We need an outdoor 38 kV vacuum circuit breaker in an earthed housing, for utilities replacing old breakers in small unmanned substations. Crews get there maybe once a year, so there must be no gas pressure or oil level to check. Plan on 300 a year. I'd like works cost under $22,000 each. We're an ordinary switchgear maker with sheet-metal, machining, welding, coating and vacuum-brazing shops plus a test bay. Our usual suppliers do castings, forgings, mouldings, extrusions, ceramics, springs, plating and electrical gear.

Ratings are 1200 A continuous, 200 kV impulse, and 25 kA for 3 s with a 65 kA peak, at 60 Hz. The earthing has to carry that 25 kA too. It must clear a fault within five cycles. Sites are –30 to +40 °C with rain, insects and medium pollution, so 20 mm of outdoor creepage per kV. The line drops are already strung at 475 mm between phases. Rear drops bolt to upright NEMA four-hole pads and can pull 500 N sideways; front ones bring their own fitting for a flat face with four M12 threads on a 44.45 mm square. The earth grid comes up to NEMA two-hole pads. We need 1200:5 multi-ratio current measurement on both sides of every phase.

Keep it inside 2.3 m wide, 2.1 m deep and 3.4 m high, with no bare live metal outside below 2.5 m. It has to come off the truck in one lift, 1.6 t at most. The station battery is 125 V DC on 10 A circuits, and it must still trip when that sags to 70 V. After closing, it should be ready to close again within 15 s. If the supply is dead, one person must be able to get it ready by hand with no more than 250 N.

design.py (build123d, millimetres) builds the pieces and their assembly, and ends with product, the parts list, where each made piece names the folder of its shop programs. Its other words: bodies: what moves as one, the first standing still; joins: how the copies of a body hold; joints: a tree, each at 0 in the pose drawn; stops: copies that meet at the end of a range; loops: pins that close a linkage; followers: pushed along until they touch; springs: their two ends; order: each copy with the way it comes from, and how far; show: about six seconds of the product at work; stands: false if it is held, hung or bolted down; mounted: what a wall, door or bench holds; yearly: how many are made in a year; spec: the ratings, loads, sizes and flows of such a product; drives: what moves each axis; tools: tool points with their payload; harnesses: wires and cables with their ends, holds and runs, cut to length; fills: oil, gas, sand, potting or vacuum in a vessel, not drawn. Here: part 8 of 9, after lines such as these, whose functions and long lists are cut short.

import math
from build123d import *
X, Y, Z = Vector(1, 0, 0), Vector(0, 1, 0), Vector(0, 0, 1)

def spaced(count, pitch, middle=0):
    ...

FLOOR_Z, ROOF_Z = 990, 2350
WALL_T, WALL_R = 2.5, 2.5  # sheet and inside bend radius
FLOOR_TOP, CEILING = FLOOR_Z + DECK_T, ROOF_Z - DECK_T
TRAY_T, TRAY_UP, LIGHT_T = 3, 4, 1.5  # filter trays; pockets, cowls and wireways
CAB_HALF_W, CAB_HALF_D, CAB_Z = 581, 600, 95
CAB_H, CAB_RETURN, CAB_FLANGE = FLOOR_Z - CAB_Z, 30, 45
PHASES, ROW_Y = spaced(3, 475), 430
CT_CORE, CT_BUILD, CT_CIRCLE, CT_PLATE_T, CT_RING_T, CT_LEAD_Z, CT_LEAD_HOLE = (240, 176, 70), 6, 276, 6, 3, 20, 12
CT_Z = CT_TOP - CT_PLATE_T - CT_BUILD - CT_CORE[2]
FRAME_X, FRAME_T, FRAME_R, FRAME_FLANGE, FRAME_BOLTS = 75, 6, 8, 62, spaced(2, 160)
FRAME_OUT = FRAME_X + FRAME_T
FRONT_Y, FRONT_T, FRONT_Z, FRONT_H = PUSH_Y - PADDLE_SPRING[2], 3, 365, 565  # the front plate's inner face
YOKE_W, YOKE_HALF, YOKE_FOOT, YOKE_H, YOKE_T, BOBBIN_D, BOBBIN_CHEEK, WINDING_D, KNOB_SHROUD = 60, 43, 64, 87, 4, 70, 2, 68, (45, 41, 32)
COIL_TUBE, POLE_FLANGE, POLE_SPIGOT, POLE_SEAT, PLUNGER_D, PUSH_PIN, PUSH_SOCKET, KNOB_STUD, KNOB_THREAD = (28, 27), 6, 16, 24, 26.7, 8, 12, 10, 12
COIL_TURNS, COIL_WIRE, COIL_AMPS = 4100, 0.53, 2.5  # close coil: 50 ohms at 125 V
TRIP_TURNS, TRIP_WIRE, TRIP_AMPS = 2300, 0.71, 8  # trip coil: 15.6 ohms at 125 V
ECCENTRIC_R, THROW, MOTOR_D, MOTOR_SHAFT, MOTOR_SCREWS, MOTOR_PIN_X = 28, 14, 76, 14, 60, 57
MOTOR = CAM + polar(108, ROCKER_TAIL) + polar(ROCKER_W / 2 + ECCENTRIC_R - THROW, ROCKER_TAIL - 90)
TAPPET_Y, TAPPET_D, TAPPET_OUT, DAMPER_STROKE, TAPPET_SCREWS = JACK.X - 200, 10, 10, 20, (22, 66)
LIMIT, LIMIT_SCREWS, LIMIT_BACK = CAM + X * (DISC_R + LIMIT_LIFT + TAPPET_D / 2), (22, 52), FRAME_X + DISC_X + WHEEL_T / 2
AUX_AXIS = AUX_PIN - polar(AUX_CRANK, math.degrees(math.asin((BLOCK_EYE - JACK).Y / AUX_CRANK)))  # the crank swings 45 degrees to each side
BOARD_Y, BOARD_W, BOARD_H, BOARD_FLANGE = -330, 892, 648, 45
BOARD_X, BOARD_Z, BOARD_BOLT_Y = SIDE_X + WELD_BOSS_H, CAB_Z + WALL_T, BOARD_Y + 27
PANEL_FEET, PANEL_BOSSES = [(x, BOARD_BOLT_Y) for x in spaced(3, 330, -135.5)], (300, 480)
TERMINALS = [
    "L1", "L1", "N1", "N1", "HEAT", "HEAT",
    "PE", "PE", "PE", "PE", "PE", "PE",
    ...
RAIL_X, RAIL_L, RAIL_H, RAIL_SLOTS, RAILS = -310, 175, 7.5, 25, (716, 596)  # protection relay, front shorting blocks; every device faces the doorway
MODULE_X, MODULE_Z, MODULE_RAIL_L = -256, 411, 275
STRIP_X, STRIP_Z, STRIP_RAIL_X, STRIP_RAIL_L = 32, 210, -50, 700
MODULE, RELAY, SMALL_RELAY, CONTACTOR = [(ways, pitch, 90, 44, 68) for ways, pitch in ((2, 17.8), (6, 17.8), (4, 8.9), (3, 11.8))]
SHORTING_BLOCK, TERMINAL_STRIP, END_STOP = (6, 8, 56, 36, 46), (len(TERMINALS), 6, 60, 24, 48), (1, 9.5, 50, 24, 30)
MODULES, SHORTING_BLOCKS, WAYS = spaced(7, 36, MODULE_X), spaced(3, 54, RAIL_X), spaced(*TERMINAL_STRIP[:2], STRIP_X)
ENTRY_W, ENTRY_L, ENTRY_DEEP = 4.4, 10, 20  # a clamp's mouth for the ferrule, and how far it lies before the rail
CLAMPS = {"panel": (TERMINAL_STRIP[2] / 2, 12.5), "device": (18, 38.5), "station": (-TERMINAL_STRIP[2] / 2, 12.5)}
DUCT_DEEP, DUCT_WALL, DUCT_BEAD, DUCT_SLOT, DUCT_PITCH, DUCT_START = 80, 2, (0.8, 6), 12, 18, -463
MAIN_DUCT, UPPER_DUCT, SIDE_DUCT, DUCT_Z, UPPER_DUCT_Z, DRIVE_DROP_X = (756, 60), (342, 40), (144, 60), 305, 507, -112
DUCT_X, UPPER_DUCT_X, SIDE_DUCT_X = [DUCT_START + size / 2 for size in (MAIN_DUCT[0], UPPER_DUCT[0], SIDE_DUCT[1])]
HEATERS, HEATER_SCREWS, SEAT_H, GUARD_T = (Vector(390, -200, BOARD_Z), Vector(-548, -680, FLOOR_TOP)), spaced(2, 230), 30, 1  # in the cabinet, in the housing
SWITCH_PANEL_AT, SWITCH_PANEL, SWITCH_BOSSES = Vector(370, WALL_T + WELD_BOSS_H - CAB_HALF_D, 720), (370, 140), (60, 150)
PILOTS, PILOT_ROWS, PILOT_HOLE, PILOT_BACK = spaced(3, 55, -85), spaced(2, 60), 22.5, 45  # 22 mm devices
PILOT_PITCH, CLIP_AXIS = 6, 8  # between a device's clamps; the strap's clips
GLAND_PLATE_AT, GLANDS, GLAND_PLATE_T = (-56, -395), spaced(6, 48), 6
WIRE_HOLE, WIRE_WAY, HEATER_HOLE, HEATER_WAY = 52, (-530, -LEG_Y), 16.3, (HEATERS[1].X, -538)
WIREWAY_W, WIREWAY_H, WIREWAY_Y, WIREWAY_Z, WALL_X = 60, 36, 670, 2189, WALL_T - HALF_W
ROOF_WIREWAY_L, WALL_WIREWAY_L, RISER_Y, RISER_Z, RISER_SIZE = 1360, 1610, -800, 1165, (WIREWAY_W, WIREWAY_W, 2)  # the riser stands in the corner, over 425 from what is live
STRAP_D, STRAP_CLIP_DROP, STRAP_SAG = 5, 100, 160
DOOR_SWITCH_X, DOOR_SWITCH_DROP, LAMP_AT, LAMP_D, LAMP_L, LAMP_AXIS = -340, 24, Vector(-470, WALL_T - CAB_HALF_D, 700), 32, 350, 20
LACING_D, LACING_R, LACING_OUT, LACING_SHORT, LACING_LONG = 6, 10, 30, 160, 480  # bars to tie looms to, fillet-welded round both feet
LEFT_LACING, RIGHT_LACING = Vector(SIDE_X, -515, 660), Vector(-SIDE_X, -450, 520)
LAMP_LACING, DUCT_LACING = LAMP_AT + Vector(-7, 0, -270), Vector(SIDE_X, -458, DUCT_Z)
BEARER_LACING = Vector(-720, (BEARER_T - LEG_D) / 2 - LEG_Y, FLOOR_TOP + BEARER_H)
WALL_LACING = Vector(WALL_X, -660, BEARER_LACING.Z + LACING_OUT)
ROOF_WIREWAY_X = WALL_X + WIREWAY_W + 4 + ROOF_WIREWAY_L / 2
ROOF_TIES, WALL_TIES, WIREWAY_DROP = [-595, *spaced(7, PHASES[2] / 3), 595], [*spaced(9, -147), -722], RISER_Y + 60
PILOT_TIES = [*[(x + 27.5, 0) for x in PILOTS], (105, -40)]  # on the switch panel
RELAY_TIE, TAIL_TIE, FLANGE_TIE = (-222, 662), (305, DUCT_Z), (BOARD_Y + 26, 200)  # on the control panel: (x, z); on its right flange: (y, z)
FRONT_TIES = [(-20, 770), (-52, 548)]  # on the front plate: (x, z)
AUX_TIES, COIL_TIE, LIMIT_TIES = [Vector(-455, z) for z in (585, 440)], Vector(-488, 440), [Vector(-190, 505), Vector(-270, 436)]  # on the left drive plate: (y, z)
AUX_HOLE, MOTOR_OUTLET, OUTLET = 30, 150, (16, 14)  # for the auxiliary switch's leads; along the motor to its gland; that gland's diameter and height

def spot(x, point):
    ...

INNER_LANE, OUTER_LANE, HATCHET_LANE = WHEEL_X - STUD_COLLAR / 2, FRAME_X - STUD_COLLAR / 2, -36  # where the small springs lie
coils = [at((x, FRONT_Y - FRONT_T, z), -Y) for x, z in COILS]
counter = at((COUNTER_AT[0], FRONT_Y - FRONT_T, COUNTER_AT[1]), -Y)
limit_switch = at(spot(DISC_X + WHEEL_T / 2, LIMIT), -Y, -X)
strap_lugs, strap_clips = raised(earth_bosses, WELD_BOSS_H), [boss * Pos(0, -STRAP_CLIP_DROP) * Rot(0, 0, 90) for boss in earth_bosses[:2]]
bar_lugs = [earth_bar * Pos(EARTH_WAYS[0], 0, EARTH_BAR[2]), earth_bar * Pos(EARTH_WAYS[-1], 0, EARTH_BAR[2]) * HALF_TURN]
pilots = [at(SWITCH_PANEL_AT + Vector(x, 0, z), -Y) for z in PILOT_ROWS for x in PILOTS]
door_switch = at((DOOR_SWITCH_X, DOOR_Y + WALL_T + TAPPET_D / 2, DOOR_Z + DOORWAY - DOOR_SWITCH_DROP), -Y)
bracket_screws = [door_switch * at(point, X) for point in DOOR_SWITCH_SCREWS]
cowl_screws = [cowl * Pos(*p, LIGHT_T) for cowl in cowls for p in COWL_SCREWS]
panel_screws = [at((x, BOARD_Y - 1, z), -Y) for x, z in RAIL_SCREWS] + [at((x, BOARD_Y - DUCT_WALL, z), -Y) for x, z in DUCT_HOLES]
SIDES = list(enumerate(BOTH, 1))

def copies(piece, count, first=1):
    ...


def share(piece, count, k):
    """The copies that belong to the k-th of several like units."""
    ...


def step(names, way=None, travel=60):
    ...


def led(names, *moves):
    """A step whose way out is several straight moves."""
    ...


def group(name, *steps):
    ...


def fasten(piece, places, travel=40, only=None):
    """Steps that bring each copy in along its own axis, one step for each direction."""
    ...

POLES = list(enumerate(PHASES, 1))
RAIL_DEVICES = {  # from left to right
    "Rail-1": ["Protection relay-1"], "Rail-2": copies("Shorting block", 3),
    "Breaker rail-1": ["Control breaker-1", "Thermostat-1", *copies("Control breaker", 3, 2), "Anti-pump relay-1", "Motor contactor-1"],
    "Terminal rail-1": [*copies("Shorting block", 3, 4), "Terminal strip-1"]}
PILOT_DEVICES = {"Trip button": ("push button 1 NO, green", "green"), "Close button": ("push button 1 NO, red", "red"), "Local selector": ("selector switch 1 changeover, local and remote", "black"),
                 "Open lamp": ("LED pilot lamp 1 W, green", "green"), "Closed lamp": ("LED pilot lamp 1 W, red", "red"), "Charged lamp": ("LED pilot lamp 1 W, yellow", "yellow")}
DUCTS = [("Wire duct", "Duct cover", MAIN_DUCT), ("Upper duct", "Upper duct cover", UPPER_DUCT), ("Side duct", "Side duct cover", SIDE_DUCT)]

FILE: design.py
def heater_order(k):
    return [step(f"Heater-{k}", Z), step(f"Heater guard-{k}", Z), step(share("Heater screw", 2, k), Z)]


control_order = [
    step([*copies("Panel boss", 2), "Earth boss-3", "Long lacing bar-1", "Short lacing bar-4"], X), step("Long lacing bar-2", -X), step([*copies("Panel boss", 2, 3), "Short lacing bar-3"], Y),
    *[led(f"{piece}-1", X * 40, Y * 150) for piece in ("Earth boss", "Earth lock washer", "Earth bolt", "Strap clip")],
    led(copies("Breather mat", 2), Z * 155, Y * 100), step(copies("Breather cowl", 2), Y), *fasten("Cowl screw", cowl_screws),
    step("Earth lock washer-3", X), step("Earth bolt-3", X), *heater_order(1), step("Gland gasket-1", -Z, 20),
    group("gland plate", step("Gland plate-1"), step(copies("Gland", len(GLANDS)), -Z), step(copies("Gland nut", len(GLANDS)), Z)),
    step("@gland plate", -Z, 20), step(copies("Gland plate screw", 4), Z),
    group("control panel", step("Control panel-1"), step([*RAIL_DEVICES, *[f"{duct}-1" for duct, *_ in DUCTS], "Earth bar-1"], -Y),
          step(copies("Panel screw", len(panel_screws)) + copies("Earth bar screw", 2), -Y, 100),
          step(copies("Bar lock washer", 2), -Y), step(copies("Bar lug screw", 2), -Y),
          *[step(name, X, STRIP_RAIL_L + 20) for k, devices in enumerate(RAIL_DEVICES.values(), 1) for name in (f"End stop-{2 * k - 1}", *devices, f"End stop-{2 * k}")]),
    led("@control panel", X * 50, Z * CAB_H), step(copies("Panel bolt", len(PANEL_FEET)), Z, CAB_H), step(copies("Panel nut", len(PANEL_FEET)), -Z, 20), step(copies("Boss bolt", 2), X),
    group("switch panel", step("Switch panel-1"), step([f"{piece}-1" for piece in PILOT_DEVICES], -Y), step(copies("Pilot nut", len(pilots)), Y)),
    step("@switch panel", Y, 100), step(copies("Boss bolt", 2, 3), Y),
    led(["Door switch-1", "Door plunger-1"], -X * 10, -Y * 100), *fasten("Bracket screw", bracket_screws), step("Cabinet lamp-1", Y),
]
cover_order = [  # through the doorway, once all wires are landed and before the door is hung
    led("Side duct cover-1", -Y * 60, X * 120, -Y * 400), led("Upper duct cover-1", -Y * 30, -Z * 220, X * 100, -Y * 400), led("Duct cover-1", -Y * 30, X * 85, -Y * 400)]


# ---------------------------------------------------------------- wiring, all
# Six cables from the substation come through the glands to the lower clamps of the terminal strip and of the rear shorting blocks.
#   120 V AC (L, N), breaker 1, 10 A (L1, N1): the thermostat (HEAT) and the heaters of cabinet and housing, 1.3 A each; the cabinet lamp, 0.05 A,
#     with the door switch plugged into it.
#   125 V DC trip supply (T+, T-), breaker 2, 10 A (TP, TN): the protection relay, and the trip coil, 8 A. The relay, the trip button or the station
#     makes TRIP, which reaches the coil (TC) through a make contact of the auxiliary switch. The relay's life contact signals a loss of this supply.
#   125 V DC control supply (C+, C-), breaker 3, 10 A (CP, CN): the close coil, 2.5 A. The selector feeds the close button (LOCAL) or the station
#     (REMOTE); CLOSE passes the anti-pump relay (PERMIT), the limit switch (READY) and a break contact (CC). A make contact pulls in the anti-pump
#     relay (SEAL), which holds itself while CLOSE lasts. Further contacts feed the counter and the lamps (CLOSED, OPEN, CHARGED).
#   The same supply, breaker 4, 10 A (MP, MN): the charging motor, 2 A, through the contactor, which the limit switch works (WIND).
#   Six current transformers, 5 A: all five taps end on a shorting block, whose sixth way earths its shorting bar. The front three feed the protection
#     relay, and the bar's screw earths X5; the rear three feed the station, and are earthed there.
# The panel's loom takes the strip's rear upper clamps, and the leads of drive, heaters and lamp the front ones. No clamp takes two wires.
CONTROL_WIRE, LEAD_WIRE, CT_WIRE, CT_CABLE, EARTHED = "AWG14 600 V", "AWG16 600 V", "2.5 mm2", "5x2.5 control cable", "green-yellow"
WIRE_D, CORD_D, STATION_D, TIE_PLAY = {CONTROL_WIRE: 3.5, LEAD_WIRE: 3.1, CT_CABLE: 10.6}, 7.1, 14, 0.3
NET_COLOURS = {"L": "black", "L1": "black", "HEAT": "red", "DOOR": "red", "N": "white", "N1": "white", "PE": EARTHED, "M+": "red", "M-": "black"}  # other DC wires are blue
CT_TAPS = {"X1": "black", "X2": "red", "X3": "orange", "X4": "brown", "X5": "white"}
CT_AMPS, MOTOR_AMPS, HEATER_AMPS, SIGNAL_AMPS, CONTACT_AMPS = 5, 2, 1.3, 0.05, 1
NET_AMPS = {net: amps for amps, nets in (
    (2 * HEATER_AMPS + SIGNAL_AMPS, "L N L1 N1 HEAT"), (TRIP_AMPS, "T+ T- TP TN TRIP TC"), (COIL_AMPS, "CP CN LOCAL REMOTE CLOSE PERMIT READY CC"), (COIL_AMPS + MOTOR_AMPS, "C+ C-"),
    (MOTOR_AMPS, "MP MN M+ M-"), (SIGNAL_AMPS, "SEAL WIND OPEN CLOSED CHARGED DOOR"), (0, "PE")) for net in nets.split()}
REAR_LANE, FRONT_LANE, ENTRY_Y = [BOARD_Y - RAIL_H - deep for deep in (CLAMPS["panel"][1], CLAMPS["device"][1], ENTRY_DEEP)]  # in the ducts; the devices' clamps
OUTER_LANE = FRONT_LANE - 18
CORD_BEND, ROW_BEND, TRUNK_BEND = 30, 50, 65  # of a thin cable; of those of three transformers, and of all six
LEFT_BAR, DUCT_BAR, RIGHT_BAR, FLOOR_BAR = [foot + out * LACING_OUT for foot, out in ((LEFT_LACING, X), (DUCT_LACING, X), (RIGHT_LACING, -X), (BEARER_LACING, Z))]
CORD_ON_BAR, DUCT_PLACES = (LACING_D + CORD_D) / 2 + TIE_PLAY, {"Wire duct-1": (DUCT_Z, MAIN_DUCT[1]), "Upper duct-1": (UPPER_DUCT_Z, UPPER_DUCT[1])}
PANEL_BUILT, DRIVE_BUILT, PANELS_IN, DECK_ON, ROOF_ON = "End stop-8", "Front screw-4", "Boss bolt-4", "Cabinet bolt-8", "Bond nut-2"  # the steps after which looms are tied in and landed


def xyz(point):
    return [round(value, 2) + 0 for value in point]


def loom_r(count, wire):
    """From what a loom of so many wires is tied to, to its middle."""
    return 0.6 * math.sqrt(count) * WIRE_D[wire] + TIE_PLAY


def eased(points, r):
    """The corners of a way, each cut off so that it follows an arc."""
    corners = []
    for before, point, after in zip(points, points[1:], points[2:]):
        back, on = (before - point).normalized(), (after - point).normalized()
        angle = math.radians(on.get_angle(-back))
        corners += [point + way * r * (math.tan(angle / 2) - math.tan(angle / 4)) for way in (back, on)] if angle > 0.6 else [point]
    return [points[0], *corners, points[-1]]


def slot_at(x):
    return DUCT_START + ((x - DUCT_START) // DUCT_PITCH + 0.5) * DUCT_PITCH


def strip_mouth(way, clamp):
    up, deep = CLAMPS[clamp]
    return Vector(WAYS[way - 1], BOARD_Y - RAIL_H - deep, STRIP_Z + up)


def ways_of(net):
    return [way for way, name in enumerate(TERMINALS, 1) if name == net]


class Harness:
    """Ends and holds are closed at the step that "later" names when they are added."""

    def __init__(self, name, after):
        self.name, self.after, self.later = name, after, {}
        self.ends, self.holds, self.runs, self.wires, self.cables = {}, {}, [], [], []

    def listed(self):
        return {key: value for key, value in vars(self).items() if value and key != "later"}

    def place(self, name):
        return Vector({**self.ends, **self.holds}[name]["at"])

    def end(self, name, on, by, point, out, **more):
        self.ends[name] = {"on": on, "by": by, "at": xyz(point), "out": xyz(out), **self.later, **more}
        return name

    def ferrules(self, name, on, mouths, out, x=None):
        """The wires gather before the mouths' middle, or before a duct's slot at x."""
        middle = sum(mouths.values(), Vector()) / len(mouths)
        return self.end(name, on, "ferrule", (middle.X if x is None else x, middle.Y, middle.Z), out, pins={str(pin): xyz(point) for pin, point in mouths.items()})

    def device(self, name, on, size, x, z, side, pins, slotted=True):
        """The upper (side 1) or lower clamps of a rail device, from left to right; "-" stays free."""
        ways, pitch, high, *_ = size
        mouths = {pin: Vector(place, ENTRY_Y, z + side * high / 2) for pin, place in zip(pins.split(), spaced(ways, pitch, x)) if pin != "-"}
        return self.ferrules(name, on, mouths, side * Z, slot_at(sum(p.X for p in mouths.values()) / len(mouths)) if slotted else None)

    def strip(self, clamp, ways):
        mouths, middle = {way: strip_mouth(way, clamp) for way in ways}, (WAYS[min(ways) - 1] + WAYS[max(ways) - 1]) / 2
        return self.ferrules(f"X{min(ways)}", "Terminal strip-1", mouths, *((-Z,) if clamp == "station" else (Z, slot_at(middle))))

    def hold(self, name, point, along, **more):
        self.holds[name] = {"at": xyz(point), "along": xyz(along), **self.later, **more}
        return name

    def ties(self, on, along, *points):
        return [self.hold(f"tie {len(self.holds) + 1}", point, along, tie=on) for point in points]

    def stretches(self, start, way, r):
        """The way's points from each hold to the next, and that hold."""
        corners = []
        for item in way:
            if not isinstance(item, str):
                corners.append(Vector(item))
                continue
            points = [self.place(start), *corners, self.place(item)]
            yield eased(eased(points, r), r) if r else points, item
            start, corners = item, []

    def run(self, start, *way, r=0, duct=None, **more):
        """Single wires, dressed from hold to hold along the corners between them."""
        via = [item for points, hold in self.stretches(start, way, r) for item in (0, *map(xyz, points[1:-1]), hold)]
        self.runs.append({"via": [start, *via], "dressed": True, **({"in": duct} if duct else {}), **more})

    def draw(self, start, *way, r=0, **more):
        """Cables, drawn from hold to hold as long as their way."""
        via = [item for points, hold in self.stretches(start, way, r)
               for item in (math.ceil(sum((b - a).length for a, b in zip(points, points[1:]))), *map(xyz, points[1:-1]), hold)]
        self.runs.append({"via": [start, *via], **more})

    def free(self, *way):
        """A cable that takes its own curve: ends and holds, the lengths between them, and where it is led."""
        self.runs.append([item if isinstance(item, (str, int, float)) else xyz(item) for item in way])

    def comb(self, duct, y, ends, goes_on=False):
        """A breakout in the duct for each end's slot; gives the trunk's way from left to right, which turns into the last end unless it goes on."""
        (z, wide), stops = DUCT_PLACES[duct], {}
        drops = sorted((self.place(name).X, self.place(name).Y, z + math.copysign(wide / 2 + 4, self.place(name).Z - z), name) for name in ends)
        for *slot, name in drops if goes_on else drops[:-1]:
            stops[slot[0]] = stops.get(slot[0]) or self.hold(f"breakout {len(self.holds) + 1}", (slot[0], y, z), X)
            self.run(stops[slot[0]], slot, name)
        *slot, name = drops[-1]
        return [*stops.values()] + ([] if goes_on else [(slot[0], y, z), slot, name])

    def trunk(self, duct, way, fullest=0):
        """Along a duct from breakout to breakout. Its fullest stretch is what the loom adds to the duct's fill."""
        for part, within in ((way[:fullest + 1], None), (way[fullest:fullest + 2], duct), (way[fullest + 1:], None)):
            if len(part) > 1:
                self.run(*part, duct=within)

    def wire(self, net, start, end, size=CONTROL_WIRE, colour=None, amps=None):
        self.wires.append([net, start, end, f"{size} {colour or NET_COLOURS.get(net, 'blue')}", amps or NET_AMPS.get(net, CONTACT_AMPS)])

    def land(self, clamp, leads, size, links=(), shared=False):
        """Each pin of a net takes that net's next free way of the strip, and a link takes two. Of a shared list it lands its own pins. Gives the ends, of six ways at most."""
        wired = [(net, pin, way) for net, pins in leads.items() for pin, way in zip(pins, ways_of(net)) if not shared or pin.split(".")[0] in self.ends]
        linked = [(net, *ways_of(net)[len(leads[net]):][:2]) for net in links]
        groups = {}
        for way in sorted([way for *_, way in wired] + [way for _, *pair in linked for way in pair]):
            groups.setdefault((way - 1) // 6, []).append(way)
        ends = {self.strip(clamp, ways): ways for ways in groups.values()}
        pin_at = {way: f"{name}.{way}" for name, ways in ends.items() for way in ways}
        for net, start, way in wired + linked:
            self.wire(net, pin_at.get(start, start), pin_at[way], size)
        return list(ends)

    def cord(self, kind, start, end, nets, pins, amps):
        self.cables.append({"kind": kind, "from": start, "to": end,
                            "cores": [[net, str(k), str(pin), NET_COLOURS[net], amps * (net != "PE")] for k, (net, pin) in enumerate(zip(nets, pins), 1)]})


def pilot_wiring(loom):
    """The switch panel's devices; gives the tie at which the trunk reaches the panel."""
    names, y = (("trip", "13 14"), ("close", "13 14"), ("selector", "14 11 12"), ("open", "X1 X2"), ("closed", "X1 X2"), ("charged", "X1 X2")), SWITCH_PANEL_AT.Y + PILOT_BACK + 26
    for (name, pins), piece, pilot in zip(names, PILOT_DEVICES, pilots):
        mouths = {pin: (pilot * Pos(x, 0, -PILOT_BACK)).position for pin, x in zip(pins.split(), spaced(len(pins.split()), PILOT_PITCH))}
        loom.ferrules(name, f"{piece}-1", mouths, Y)
    seats = [SWITCH_PANEL_AT + Vector(x, WALL_T + loom_r(count, CONTROL_WIRE), z) for (x, z), count in zip(PILOT_TIES, (4, 8, 11, 11))]
    ties = loom.ties("Switch panel-1", X, *seats)
    for k, x in enumerate(SWITCH_PANEL_AT.X + place for place in PILOTS):
        column = loom.hold(f"column {k + 1}", (x, y, seats[k].Z), Z)
        for name, _ in names[k::3]:
            loom.run(name, (x, y, loom.place(name).Z), column)
        loom.run(column, (x, seats[k].Y, seats[k].Z), ties[k])
    loom.run(*ties[:3], seats[2] + X * 22, seats[3] - X * 45, ties[3])
    return ties[3]


def control_loom():
    """Laid in the ducts on the bench; its sleeved tail is tied up the right wall to the switch panel once both panels are in."""
    loom, upper, lower = Harness("Control panel", PANEL_BUILT), [], []
    for x, (name, on, size, top, foot) in zip(MODULES, (
            ("F1", "Control breaker-1", MODULE, "1 3", "2 4"), ("thermostat", "Thermostat-1", MODULE, "", "1 2"), ("F2", "Control breaker-2", MODULE, "1 3", "2 4"),
            ("F3", "Control breaker-3", MODULE, "1 3", "2 4"), ("F4", "Control breaker-4", MODULE, "1 3", "2 4"),
            ("anti-pump", "Anti-pump relay-1", SMALL_RELAY, "A1 11 - A2", "12 14"), ("contactor", "Motor contactor-1", CONTACTOR, "1 3 A1", "2 4 A2"))):
        upper += [loom.device(f"{name} top", on, size, x, MODULE_Z, 1, top)] if top else []
        lower.append(loom.device(name, on, size, x, MODULE_Z, -1, foot))
    for k, x in enumerate(SHORTING_BLOCKS, 1):
        upper.append(loom.device(f"block {k}", f"Shorting block-{k}", SHORTING_BLOCK, x, RAILS[1], -1, "- - - - - E"))
        lower.append(loom.device(f"block {k + 3}", f"Shorting block-{k + 3}", SHORTING_BLOCK, x, STRIP_Z, 1, "- - - - - E"))
    relay = [loom.device(f"relay {name}", "Protection relay-1", RELAY, RAIL_X, RAILS[0], 1, pins, False) for name, pins in (("supply", "A1 A2"), ("trip", "- - 13 14"), ("life", "- - - - 21 22"))]
    lower += loom.land("panel", {
        "L": ["F1 top.1"], "N": ["F1 top.3"], "L1": ["F1.2", "thermostat.1"], "N1": ["F1.4"], "HEAT": ["thermostat.2"], "PE": [f"block {k}.E" for k in range(1, 7)],
        "T+": ["F2 top.1"], "T-": ["F2 top.3"], "TP": ["F2.2", "relay supply.A1", "relay trip.13", "trip.13"], "TN": ["F2.4", "relay supply.A2"], "TRIP": ["relay trip.14", "trip.14"],
        "ALARM1": ["relay life.21"], "ALARM2": ["relay life.22"],
        "C+": ["F3 top.1", "F4 top.1"], "C-": ["F3 top.3", "F4 top.3"], "CP": ["F3.2", "selector.11"], "CN": ["F3.4", "anti-pump top.A2", "open.X2", "closed.X2", "charged.X2"],
        "REMOTE": ["selector.12"], "CLOSE": ["anti-pump top.11", "close.14"], "SEAL": ["anti-pump top.A1", "anti-pump.14"], "PERMIT": ["anti-pump.12"],
        "OPEN": ["open.X1"], "CLOSED": ["closed.X1"], "CHARGED": ["charged.X1"],
        "MP": ["F4.2", "contactor top.1"], "MN": ["F4.4", "contactor top.3", "contactor.A2"], "WIND": ["contactor top.A1"], "M+": ["contactor.2"], "M-": ["contactor.4"],
    }, CONTROL_WIRE, links=("PE", "N1", "HEAT"))
    loom.wire("LOCAL", "selector.14", "close.13")

    (tie_x, tie_z), tie_y, over = RELAY_TIE, BOARD_Y - loom_r(6, CONTROL_WIRE), RAILS[0] + RELAY[2] / 2 + 32
    stops = [loom.hold(f"over {name}", (loom.place(name).X, ENTRY_Y, over), X) for name in relay[1:]]
    for stop, name in zip(stops, relay[1:]):
        loom.run(stop, name)
    upper_way = loom.comb("Upper duct-1", REAR_LANE, upper)
    lane = slot_at(tie_x + DUCT_PITCH)
    upper_way.insert(-4, loom.hold("relay breakout", (lane, REAR_LANE, UPPER_DUCT_Z), X))
    loom.run(relay[0], (loom.place(relay[0]).X, ENTRY_Y, over), *stops, (tie_x, ENTRY_Y, over), (tie_x, ENTRY_Y, tie_z + 55), (tie_x, tie_y, tie_z + 18),
             *loom.ties("Control panel-1", Z, (tie_x, tie_y, tie_z)), (tie_x, tie_y, tie_z - 15), (lane, REAR_LANE, tie_z - 50), "relay breakout")
    lower_way = loom.comb("Wire duct-1", REAR_LANE, lower, goes_on=True)
    loom.trunk("Upper duct-1", upper_way)
    loom.run(upper_way[0], (SIDE_DUCT_X, REAR_LANE, UPPER_DUCT_Z), (SIDE_DUCT_X, REAR_LANE, DUCT_Z), lower_way[0], r=40)
    loom.trunk("Wire duct-1", lower_way, fullest=6)

    loom.later = {"after": PANELS_IN}
    x, y = RIGHT_BAR.X - LACING_D / 2 - loom_r(11, CONTROL_WIRE), RIGHT_BAR.Y
    ties = loom.ties("Long lacing bar-2", Z, *[(x, y, z) for z in spaced(3, 120, 490)])
    tail, = loom.ties("Control panel-1", X, (TAIL_TIE[0], BOARD_Y - DUCT_WALL - loom_r(11, CONTROL_WIRE), DUCT_Z))
    pilot_tie = pilot_wiring(loom)
    _, pilot_y, pilot_z = loom.place(pilot_tie)
    loom.run(lower_way[-1], tail)
    loom.run(tail, loom.place(tail) + X * 60, (x, y, DUCT_Z), *ties, (x, y, pilot_z), (x, pilot_y, pilot_z), pilot_tie, r=35, cover="grey sleeve")
    return loom


DRIVE_LEADS = {
    "TRIP": ["auxiliary.13"], "TC": ["auxiliary.14", "trip coil.1"], "TN": ["trip coil.2"], "CLOSE": ["auxiliary.23"], "SEAL": ["auxiliary.24"],
    "PERMIT": ["limit.13"], "READY": ["limit.14", "auxiliary.71"], "CC": ["auxiliary.72", "close coil.1"], "CN": ["close coil.2", "counter.2"],
    "CP": ["auxiliary.33", "auxiliary.81", "limit.23"], "CLOSED": ["auxiliary.34", "counter.1"], "OPEN": ["auxiliary.82"], "CHARGED": ["limit.24"],
    "MP": ["limit.31"], "WIND": ["limit.32"], **{net: [f"auxiliary.{net[3:]}"] for net in TERMINALS if net and net.startswith("AUX")}}
OVER_DUCT = DUCT_Z + MAIN_DUCT[1]


def auxiliary_loom():
    """The switch's leads are threaded through the drive plate's bush and tied on the bench; they are landed once the deck is on."""
    loom, outlet = Harness("Auxiliary switch", DRIVE_BUILT), spot(-FRAME_X, AUX_AXIS)
    high, low = [spot(-FRAME_OUT - loom_r(24, LEAD_WIRE), tie) for tie in AUX_TIES]
    ties, clear = loom.ties("Left drive plate-1", Z, high, low), outlet - X * 25  # over the screws' heads
    loom.run(loom.end("auxiliary", "Auxiliary switch-1", "lead", outlet, -X, pitch=0), clear, (clear.X, high.Y, high.Z + 60), high + Z * 20, *ties)
    loom.later = {"after": DECK_ON}
    way = loom.comb("Wire duct-1", FRONT_LANE, loom.land("device", DRIVE_LEADS, LEAD_WIRE, shared=True))
    loom.run(ties[1], low - Z * 35, (DRIVE_DROP_X, FRONT_LANE - 8, OVER_DUCT), (DRIVE_DROP_X, FRONT_LANE, DUCT_Z), way[0])
    loom.trunk("Wire duct-1", way)
    return loom


def drive_loom():
    """The leads of counter, coils and limit switch are tied to the drive on the bench, and landed once the deck is on."""
    loom = Harness("Drive", DRIVE_BUILT)
    counter_at, limit = (counter * Pos(-24, 0, 8)).position, (limit_switch * Pos(0, 0, -TAPPET_OUT - LIMIT_SCREWS[1])).position
    close, trip = [(coil * Pos(-WINDING_D / 2, 0, POLE_FLANGE + 8)).position for coil in coils]
    for name, on, point, out in (("counter", "Counter-1", counter_at, -X), ("limit", "Limit switch-1", limit, Y), ("close coil", "Coil winding-1", close, -X), ("trip coil", "Coil winding-2", trip, -X)):
        loom.end(name, on, "lead", point, out, pitch=0)
    side = spot(-FRAME_OUT - loom_r(6, LEAD_WIRE), COIL_TIE)
    front = [Vector(x, FRONT_Y - FRONT_T - loom_r(count, LEAD_WIRE), z) for count, (x, z) in zip((2, 4), FRONT_TIES)]
    inner = [spot(loom_r(6, LEAD_WIRE) - FRAME_X, tie) for tie in LIMIT_TIES]
    (side_tie,), front_ties = loom.ties("Left drive plate-1", Z, side), loom.ties("Front plate-1", Z, *front)
    inner_ties = loom.ties("Left drive plate-1", Z, inner[0]) + loom.ties("Left drive plate-1", Y, inner[1])
    round_x, round_z = -FRAME_OUT - FRONT_T - 10, front[1].Z - 28  # round the front plate's fold
    loom.run("counter", (front[0].X, counter_at.Y, counter_at.Z), front[0] + Z * 15, front_ties[0], front[0] - Z * 70, front[1] + Z * 90, front_ties[1],
             (front[1].X, front[1].Y, round_z), (round_x, front[1].Y - 3, round_z), (round_x, side.Y - 10, round_z - 15), side + Z * 25, side_tie)
    loom.run("trip coil", (front[1].X, trip.Y, trip.Z), front_ties[1])
    loom.run("close coil", close - X * 14, (close.X - 14, side.Y - 25, side.Z + 40), side + Z * 22, side_tie)
    loom.run("limit", limit + Y * 22, limit + Y * 22 - Z * 35, inner[0] + Z * 20, inner_ties[0], (inner[0].X, inner[0].Y, inner[1].Z), inner_ties[1])
    loom.later = {"after": DECK_ON}
    way = loom.comb("Wire duct-1", OUTER_LANE, loom.land("device", DRIVE_LEADS, LEAD_WIRE, shared=True))
    loom.run(side_tie, side - Z * 50, (DRIVE_DROP_X, OUTER_LANE - 4, OVER_DUCT - 12), (DRIVE_DROP_X, OUTER_LANE, DUCT_Z), way[0])
    loom.run(inner_ties[1], inner[1] - Y * 40, (loom.place(way[0]).X, OUTER_LANE, OVER_DUCT + 15), way[0])
    loom.trunk("Wire duct-1", way)
    return loom


def transformer_loom():
    """A cable for each transformer, tied into the roof's wireways on the bench. Once the roof is on, they go on unbroken, down the riser and
    through the floor; their jackets end inside the ducts."""
    loom, floor, wall_x = Harness("Current transformers", "CT nut-18"), WIREWAY_Z + LIGHT_T, WALL_X + WIREWAY_W / 2
    row_r, trunk_r, row_ends = loom_r(3, CT_CABLE), loom_r(6, CT_CABLE), []
    for row, s in SIDES:
        places = [ROOF_WIREWAY_X + x for x in ROOF_TIES[:-1]]
        ties = loom.ties(f"Roof wireway-{row}", X, *[(x, s * WIREWAY_Y, floor + loom_r(sum(phase > x for phase in PHASES), CT_CABLE)) for x in places])
        for (k, x), tie in zip(POLES, ties[1::3]):
            n, z = 3 * (row - 1) + k, CT_Z + CT_LEAD_Z - CT_LEAD_HOLE / 2  # the cores lie on the rim of their hole
            lead = loom.end(f"CT{n}", f"CT winding-{n}", "lead", (x, s * (ROW_Y + CT_CORE[0] / 2 + CT_BUILD), z), s * Y, pitch=0)
            loom.free(lead, 265, (x - 8, s * (WIREWAY_Y - 45), z - 5), (x - 55, s * (WIREWAY_Y - 5), z - 40), loom.place(tie) + X * 45, tie)
        loom.draw(*ties)
        row_ends.append(ties[0])

    loom.later = {"after": ROOF_ON}
    wall_ties = loom.ties("Wall wireway-1", Y, *[(wall_x, y, floor + (trunk_r if y == WALL_TIES[-1] else row_r)) for y in WALL_TIES])
    loom.draw(row_ends[0], (wall_x, -WIREWAY_Y, floor + trunk_r), wall_ties[-1], r=ROW_BEND)
    loom.draw(row_ends[1], (wall_x, WIREWAY_Y, floor + row_r), *wall_ties, r=ROW_BEND)
    z, x, y = FLOOR_BAR.Z + LACING_D / 2 + trunk_r, LEFT_BAR.X + LACING_D / 2 + trunk_r, LEFT_BAR.Y
    row_x = x + row_r - trunk_r
    floor_ties = loom.ties("Short lacing bar-2", Y, *[(wall_x, place, z) for place in spaced(2, 100, WALL_LACING.Y)])
    floor_ties += loom.ties("Short lacing bar-1", X, *[(place, FLOOR_BAR.Y, z) for place in spaced(2, 100, FLOOR_BAR.X)])
    side_ties = loom.ties("Long lacing bar-1", Z, *[(x, y, place) for place in (850, 715, 580)], (row_x, y, 445))
    loom.draw(wall_ties[-1], (wall_x, RISER_Y, floor + trunk_r), (wall_x, RISER_Y, z), floor_ties[0], r=TRUNK_BEND, cover="ties")
    loom.draw(*floor_ties[:2], (wall_x, FLOOR_BAR.Y, z), *floor_ties[2:], r=TRUNK_BEND)
    loom.draw(floor_ties[-1], (FLOOR_BAR.X + LACING_SHORT / 2, FLOOR_BAR.Y, z), (*WIRE_WAY, z), (*WIRE_WAY, FLOOR_Z - 35), (x, y, FLOOR_Z - 110), side_ties[0], r=TRUNK_BEND, cover="ties")
    loom.draw(*side_ties)
    for first, name, duct, rail, side, way in (
            (1, "front jackets", "Upper duct-1", RAILS[1], -1, [side_ties[2], (x, y, UPPER_DUCT_Z)]),
            (4, "rear jackets", "Wire duct-1", STRIP_Z, 1, [side_ties[3], (row_x, y, DUCT_Z), *loom.ties("Short lacing bar-4", Y, (row_x, (y + FRONT_LANE) / 2, DUCT_Z))])):
        z = DUCT_PLACES[duct][0]
        loom.ends[name] = {"by": "strip", "at": [DUCT_START + 30, FRONT_LANE, z], "along": xyz(X)}
        loom.draw(*way, (row_x, FRONT_LANE, z), name, r=ROW_BEND)
        blocks = [loom.device(f"block {n}", f"Shorting block-{n}", SHORTING_BLOCK, place, rail, side, " ".join(CT_TAPS)) for n, place in enumerate(SHORTING_BLOCKS, first)]
        loom.trunk(duct, [name, *loom.comb(duct, FRONT_LANE, blocks)])
        for n, block in enumerate(blocks, first):
            cores = [[f"CT{n}{tap}", tap, f"{n}{tap}", colour, CT_AMPS] for tap, colour in CT_TAPS.items()]
            loom.cables.append({"kind": CT_CABLE, "from": f"CT{n}", "to": name, "cores": cores})
            for net, tap, core, colour, _ in cores:
                loom.wire(net, f"{name}.{core}", f"{block}.{tap}", CT_WIRE, colour, CT_AMPS)
    return loom


def relay_input(k):
    """The full winding of a front transformer, from its shorting block to the protection relay."""
    pair = Harness(f"Relay input {k}", PANEL_BUILT)
    pair.device("block", f"Shorting block-{k}", SHORTING_BLOCK, SHORTING_BLOCKS[k - 1], RAILS[1], 1, "X1 - - - X5", False)
    pair.device("relay", "Protection relay-1", RELAY, RAIL_X, RAILS[0], -1, "- - " * (k - 1) + f"I{k} N{k}", False)
    pair.run("block", pair.place("block") + Z * 14, pair.place("relay") - Z * 14, "relay")
    for tap, pin in (("X1", f"I{k}"), ("X5", f"N{k}")):
        pair.wire(f"CT{k}{tap}", f"block.{tap}", f"relay.{pin}", CT_WIRE, CT_TAPS[tap], CT_AMPS)
    return pair


def motor_cable():
    cable, ways = Harness("Motor", DECK_ON), [*ways_of("M+"), *ways_of("M-"), ways_of("PE")[-2]]
    outlet = spot(FRAME_OUT + MOTOR_OUTLET, MOTOR - Y * (MOTOR_D / 2 + OUTLET[1]))
    start, end = cable.end("motor", "Motor case-1", "lead", outlet, -Z, pitch=0), cable.strip("device", ways)
    cable.free(start, 355, outlet - Z * 50, cable.place(end) + Z * 160, cable.place(end) + Z * 80, end)
    cable.cord("3x1.5 cable", start, end, ("M+", "M-", "PE"), ways, MOTOR_AMPS)
    return cable


def cabinet_heater_cable():
    cable, nets = Harness("Cabinet heater", PANELS_IN), ("PE", "N1", "HEAT")
    ways, outlet = [ways_of(net)[-1] for net in nets], HEATERS[0] + Vector(0, -13, SEAT_H + 8)
    start, end = cable.end("heater", "Heater-1", "lead", outlet, -Y, pitch=0), cable.strip("device", ways)
    seat = Vector(BOARD_X + BOARD_W + CORD_D / 2 + TIE_PLAY, *FLANGE_TIE)
    cable.free(start, 150, *cable.ties("Control panel-1", Z, seat), 205, (seat.X + 8, REAR_LANE + 10, DUCT_Z - 50), (seat.X - 20, FRONT_LANE + 5, DUCT_Z - 10), cable.place(end) + Z * 50, end)
    cable.cord("3x1.5 silicone cable", start, end, nets, ways, HEATER_AMPS)
    return cable


def into_duct(cable, side, y, end):
    """A cable is tied over (side 1) or under the bar before the main duct's left end, and lies in front of the looms as far as its slot. Gives the tie."""
    seat, lane = DUCT_BAR + Vector(0, y, side * CORD_ON_BAR), OUTER_LANE + 4 * side
    tie, = cable.ties("Short lacing bar-4", Y, seat)
    x = cable.place(end).X
    cable.run(tie, (seat.X, lane, seat.Z + side * 14), (x, lane, DUCT_Z + 21), (x, FRONT_LANE - 3, DUCT_Z - MAIN_DUCT[1] / 2 - 4), end, r=CORD_BEND, duct="Wire duct-1")
    return tie


def housing_heater_cable():
    cable, nets = Harness("Housing heater", DECK_ON), ("N1", "HEAT", "PE")
    ways, outlet = [ways_of("N1")[1], ways_of("HEAT")[1], ways_of("PE")[0]], HEATERS[1] + Vector(0, 13, SEAT_H + 8)
    start, end = cable.end("heater", "Heater-2", "lead", outlet, Y, pitch=0), cable.strip("device", ways)
    gland = cable.hold("gland", (*HEATER_WAY, FLOOR_TOP + 4), Z, by="Heater gland-1")
    pitch, y = 110, LEFT_BAR.Y - CORD_ON_BAR
    ties = cable.ties("Long lacing bar-1", Z, *[(LEFT_BAR.X, y, 875 - k * pitch) for k in range(5)])
    cable.free(start, 155, (*HEATER_WAY, outlet.Z + 15), gland, 128, ties[0], *[item for tie in ties[1:] for item in (pitch + 1, tie)],
               160, (LEFT_BAR.X, y, DUCT_Z + 35), into_duct(cable, 1, -5, end))
    cable.cord("3x1.5 silicone cable", start, end, nets, ways, HEATER_AMPS)
    return cable


def lamp_cables():
    supply, switch, ways = Harness("Cabinet lamp", "Cabinet lamp-1"), Harness("Door switch", "Cabinet lamp-1"), [ways_of("L1")[1], ways_of("N1")[0]]
    for cable, s in ((supply, -1), (switch, 1)):
        cable.end("lamp", "Cabinet lamp-1", "Mini-Fit 2", LAMP_AT + Vector(0, LAMP_AXIS, s * LAMP_L / 2), s * Z, row=xyz(X), keyed="each cable reaches only its own end of the lamp")
    end = supply.strip("device", ways)
    tie, = supply.ties("Short lacing bar-3", Z, (LAMP_AT.X, LAMP_AT.Y + LACING_OUT, LAMP_LACING.Z - 35))
    supply.free("lamp", 120, tie, 175, (DUCT_BAR.X + 25, LAMP_AT.Y + 45, DUCT_Z + 10), into_duct(supply, -1, -45, end))
    supply.cord("2x1.5 cable", "lamp", end, ("L1", "N1"), ways, SIGNAL_AMPS)
    outlet = (door_switch * Pos(0, 0, -TAPPET_OUT - LIMIT_SCREWS[1])).position
    switch.free(switch.end("switch", "Door switch-1", "lead", outlet, Y, pitch=0), 180, outlet + Vector(-60, 50, 15), "lamp")
    switch.cord("2x1.5 cable", "switch", "lamp", ("L1", "DOOR"), (1, 2), SIGNAL_AMPS)
    return supply, switch

def earth_leads():
    """Each lug has a bare boss, or a screw of the earth bar, to itself."""
    strap, bond, link = Harness("Door strap", "Stay clip-2"), Harness("Earth bar bond", PANELS_IN), Harness("Terminal earth", PANEL_BUILT)
    for k, name in enumerate(("frame", "door")):
        strap.end(name, f"Earth boss-{k + 1}", "ring M8", strap_lugs[k].position, -Z)
        strap.hold(f"{name} clip", (strap_clips[k] * Pos(0, 0, CLIP_AXIS)).position, Z, by=f"Strap clip-{k + 1}")
    strap.free("frame", 88, "frame clip", 390, (strap.place("frame clip") + strap.place("door clip")) / 2 - Z * STRAP_SAG, "door clip", 88, "door")
    strap.wire("PE", "frame.1", "door.1", "6 mm2 flex")
    start, boss, out = bar_lugs[0].position - Y * 3, strap_lugs[2].position + X * 3, (-X - Z).normalized()
    bond.run(bond.end("bar", "Earth bar-1", "ring M5", bar_lugs[0].position, out, row=xyz(-Y)), start + out * 42, boss - Z * 80,
             bond.end("boss", "Earth boss-3", "ring M8", strap_lugs[2].position, -Z))
    bond.wire("PE", "bar.1", "boss.1", "6 mm2 flex")
    start, end = bar_lugs[1].position - Y * 3, link.strip("station", ways_of("PE")[2:3])
    link.run(link.end("bar", "Earth bar-1", "ring M5", bar_lugs[1].position, (X - Z).normalized(), row=xyz(-Y)), start + (X - Z) * 24, link.place(end) - Z * 59, end)
    link.wire("PE", "bar.1", f"{end}.{ways_of('PE')[2]}", "4 mm2")
    return strap, bond, link


def station_cable(k, name, size, leads):
    """Drawn in on site. Its jacket ends over the gland; leads(cable, start) lays its cores, and gives each one's net, pin and current."""
    cable, (x, y) = Harness(f"Station {name}", None), (GLAND_PLATE_AT[0] + GLANDS[k - 1], GLAND_PLATE_AT[1])
    cable.ends.update(station={"by": "open", "at": [x, y, CAB_Z - 40], "out": xyz(Z)}, jacket={"by": "strip", "at": [x, y, CAB_Z + 12], "along": xyz(Z)})
    cable.free("station", 20, cable.hold("gland", (x, y, CAB_Z - 20), Z, by=f"Gland-{k}"), 32, "jacket")
    cores = [[net, str(n), pin, NET_COLOURS.get(net, "black"), amps] for n, (net, pin, amps) in enumerate(leads(cable, cable.place("jacket")), 1)]
    cable.cables.append({"kind": f"{len(cores)}x{size} control cable", "d": STATION_D, "from": "station", "to": "jacket", "cores": [[net, n, n, colour, amps] for net, n, _, colour, amps in cores]})
    for net, n, pin, colour, amps in cores:
        cable.wire(net, f"jacket.{n}", pin, f"{size} mm2", colour, amps)
    return cable


def to_strip(*ways):
    def leads(cable, start):
        end = cable.strip("station", ways)
        cable.run("jacket", start + Z * 12, cable.place(end) - Z * 40, end)
        return [(TERMINALS[way - 1], f"{end}.{way}", NET_AMPS.get(TERMINALS[way - 1], CONTACT_AMPS)) for way in ways]
    return leads


def to_mains(cable, start):
    """The earth core takes the longer way, so that it lets go last."""
    way = ways_of("PE")[6]
    end = cable.strip("station", [way])
    cable.run("jacket", start + Z * 14, start + Vector(-32, 5, 20), (start.X - 32, REAR_LANE - 12, start.Z + 10), cable.place(end) - Z * 45, end)
    return [*to_strip(*ways_of("L"), *ways_of("N"))(cable, start), ("PE", f"{end}.{way}", 0)]
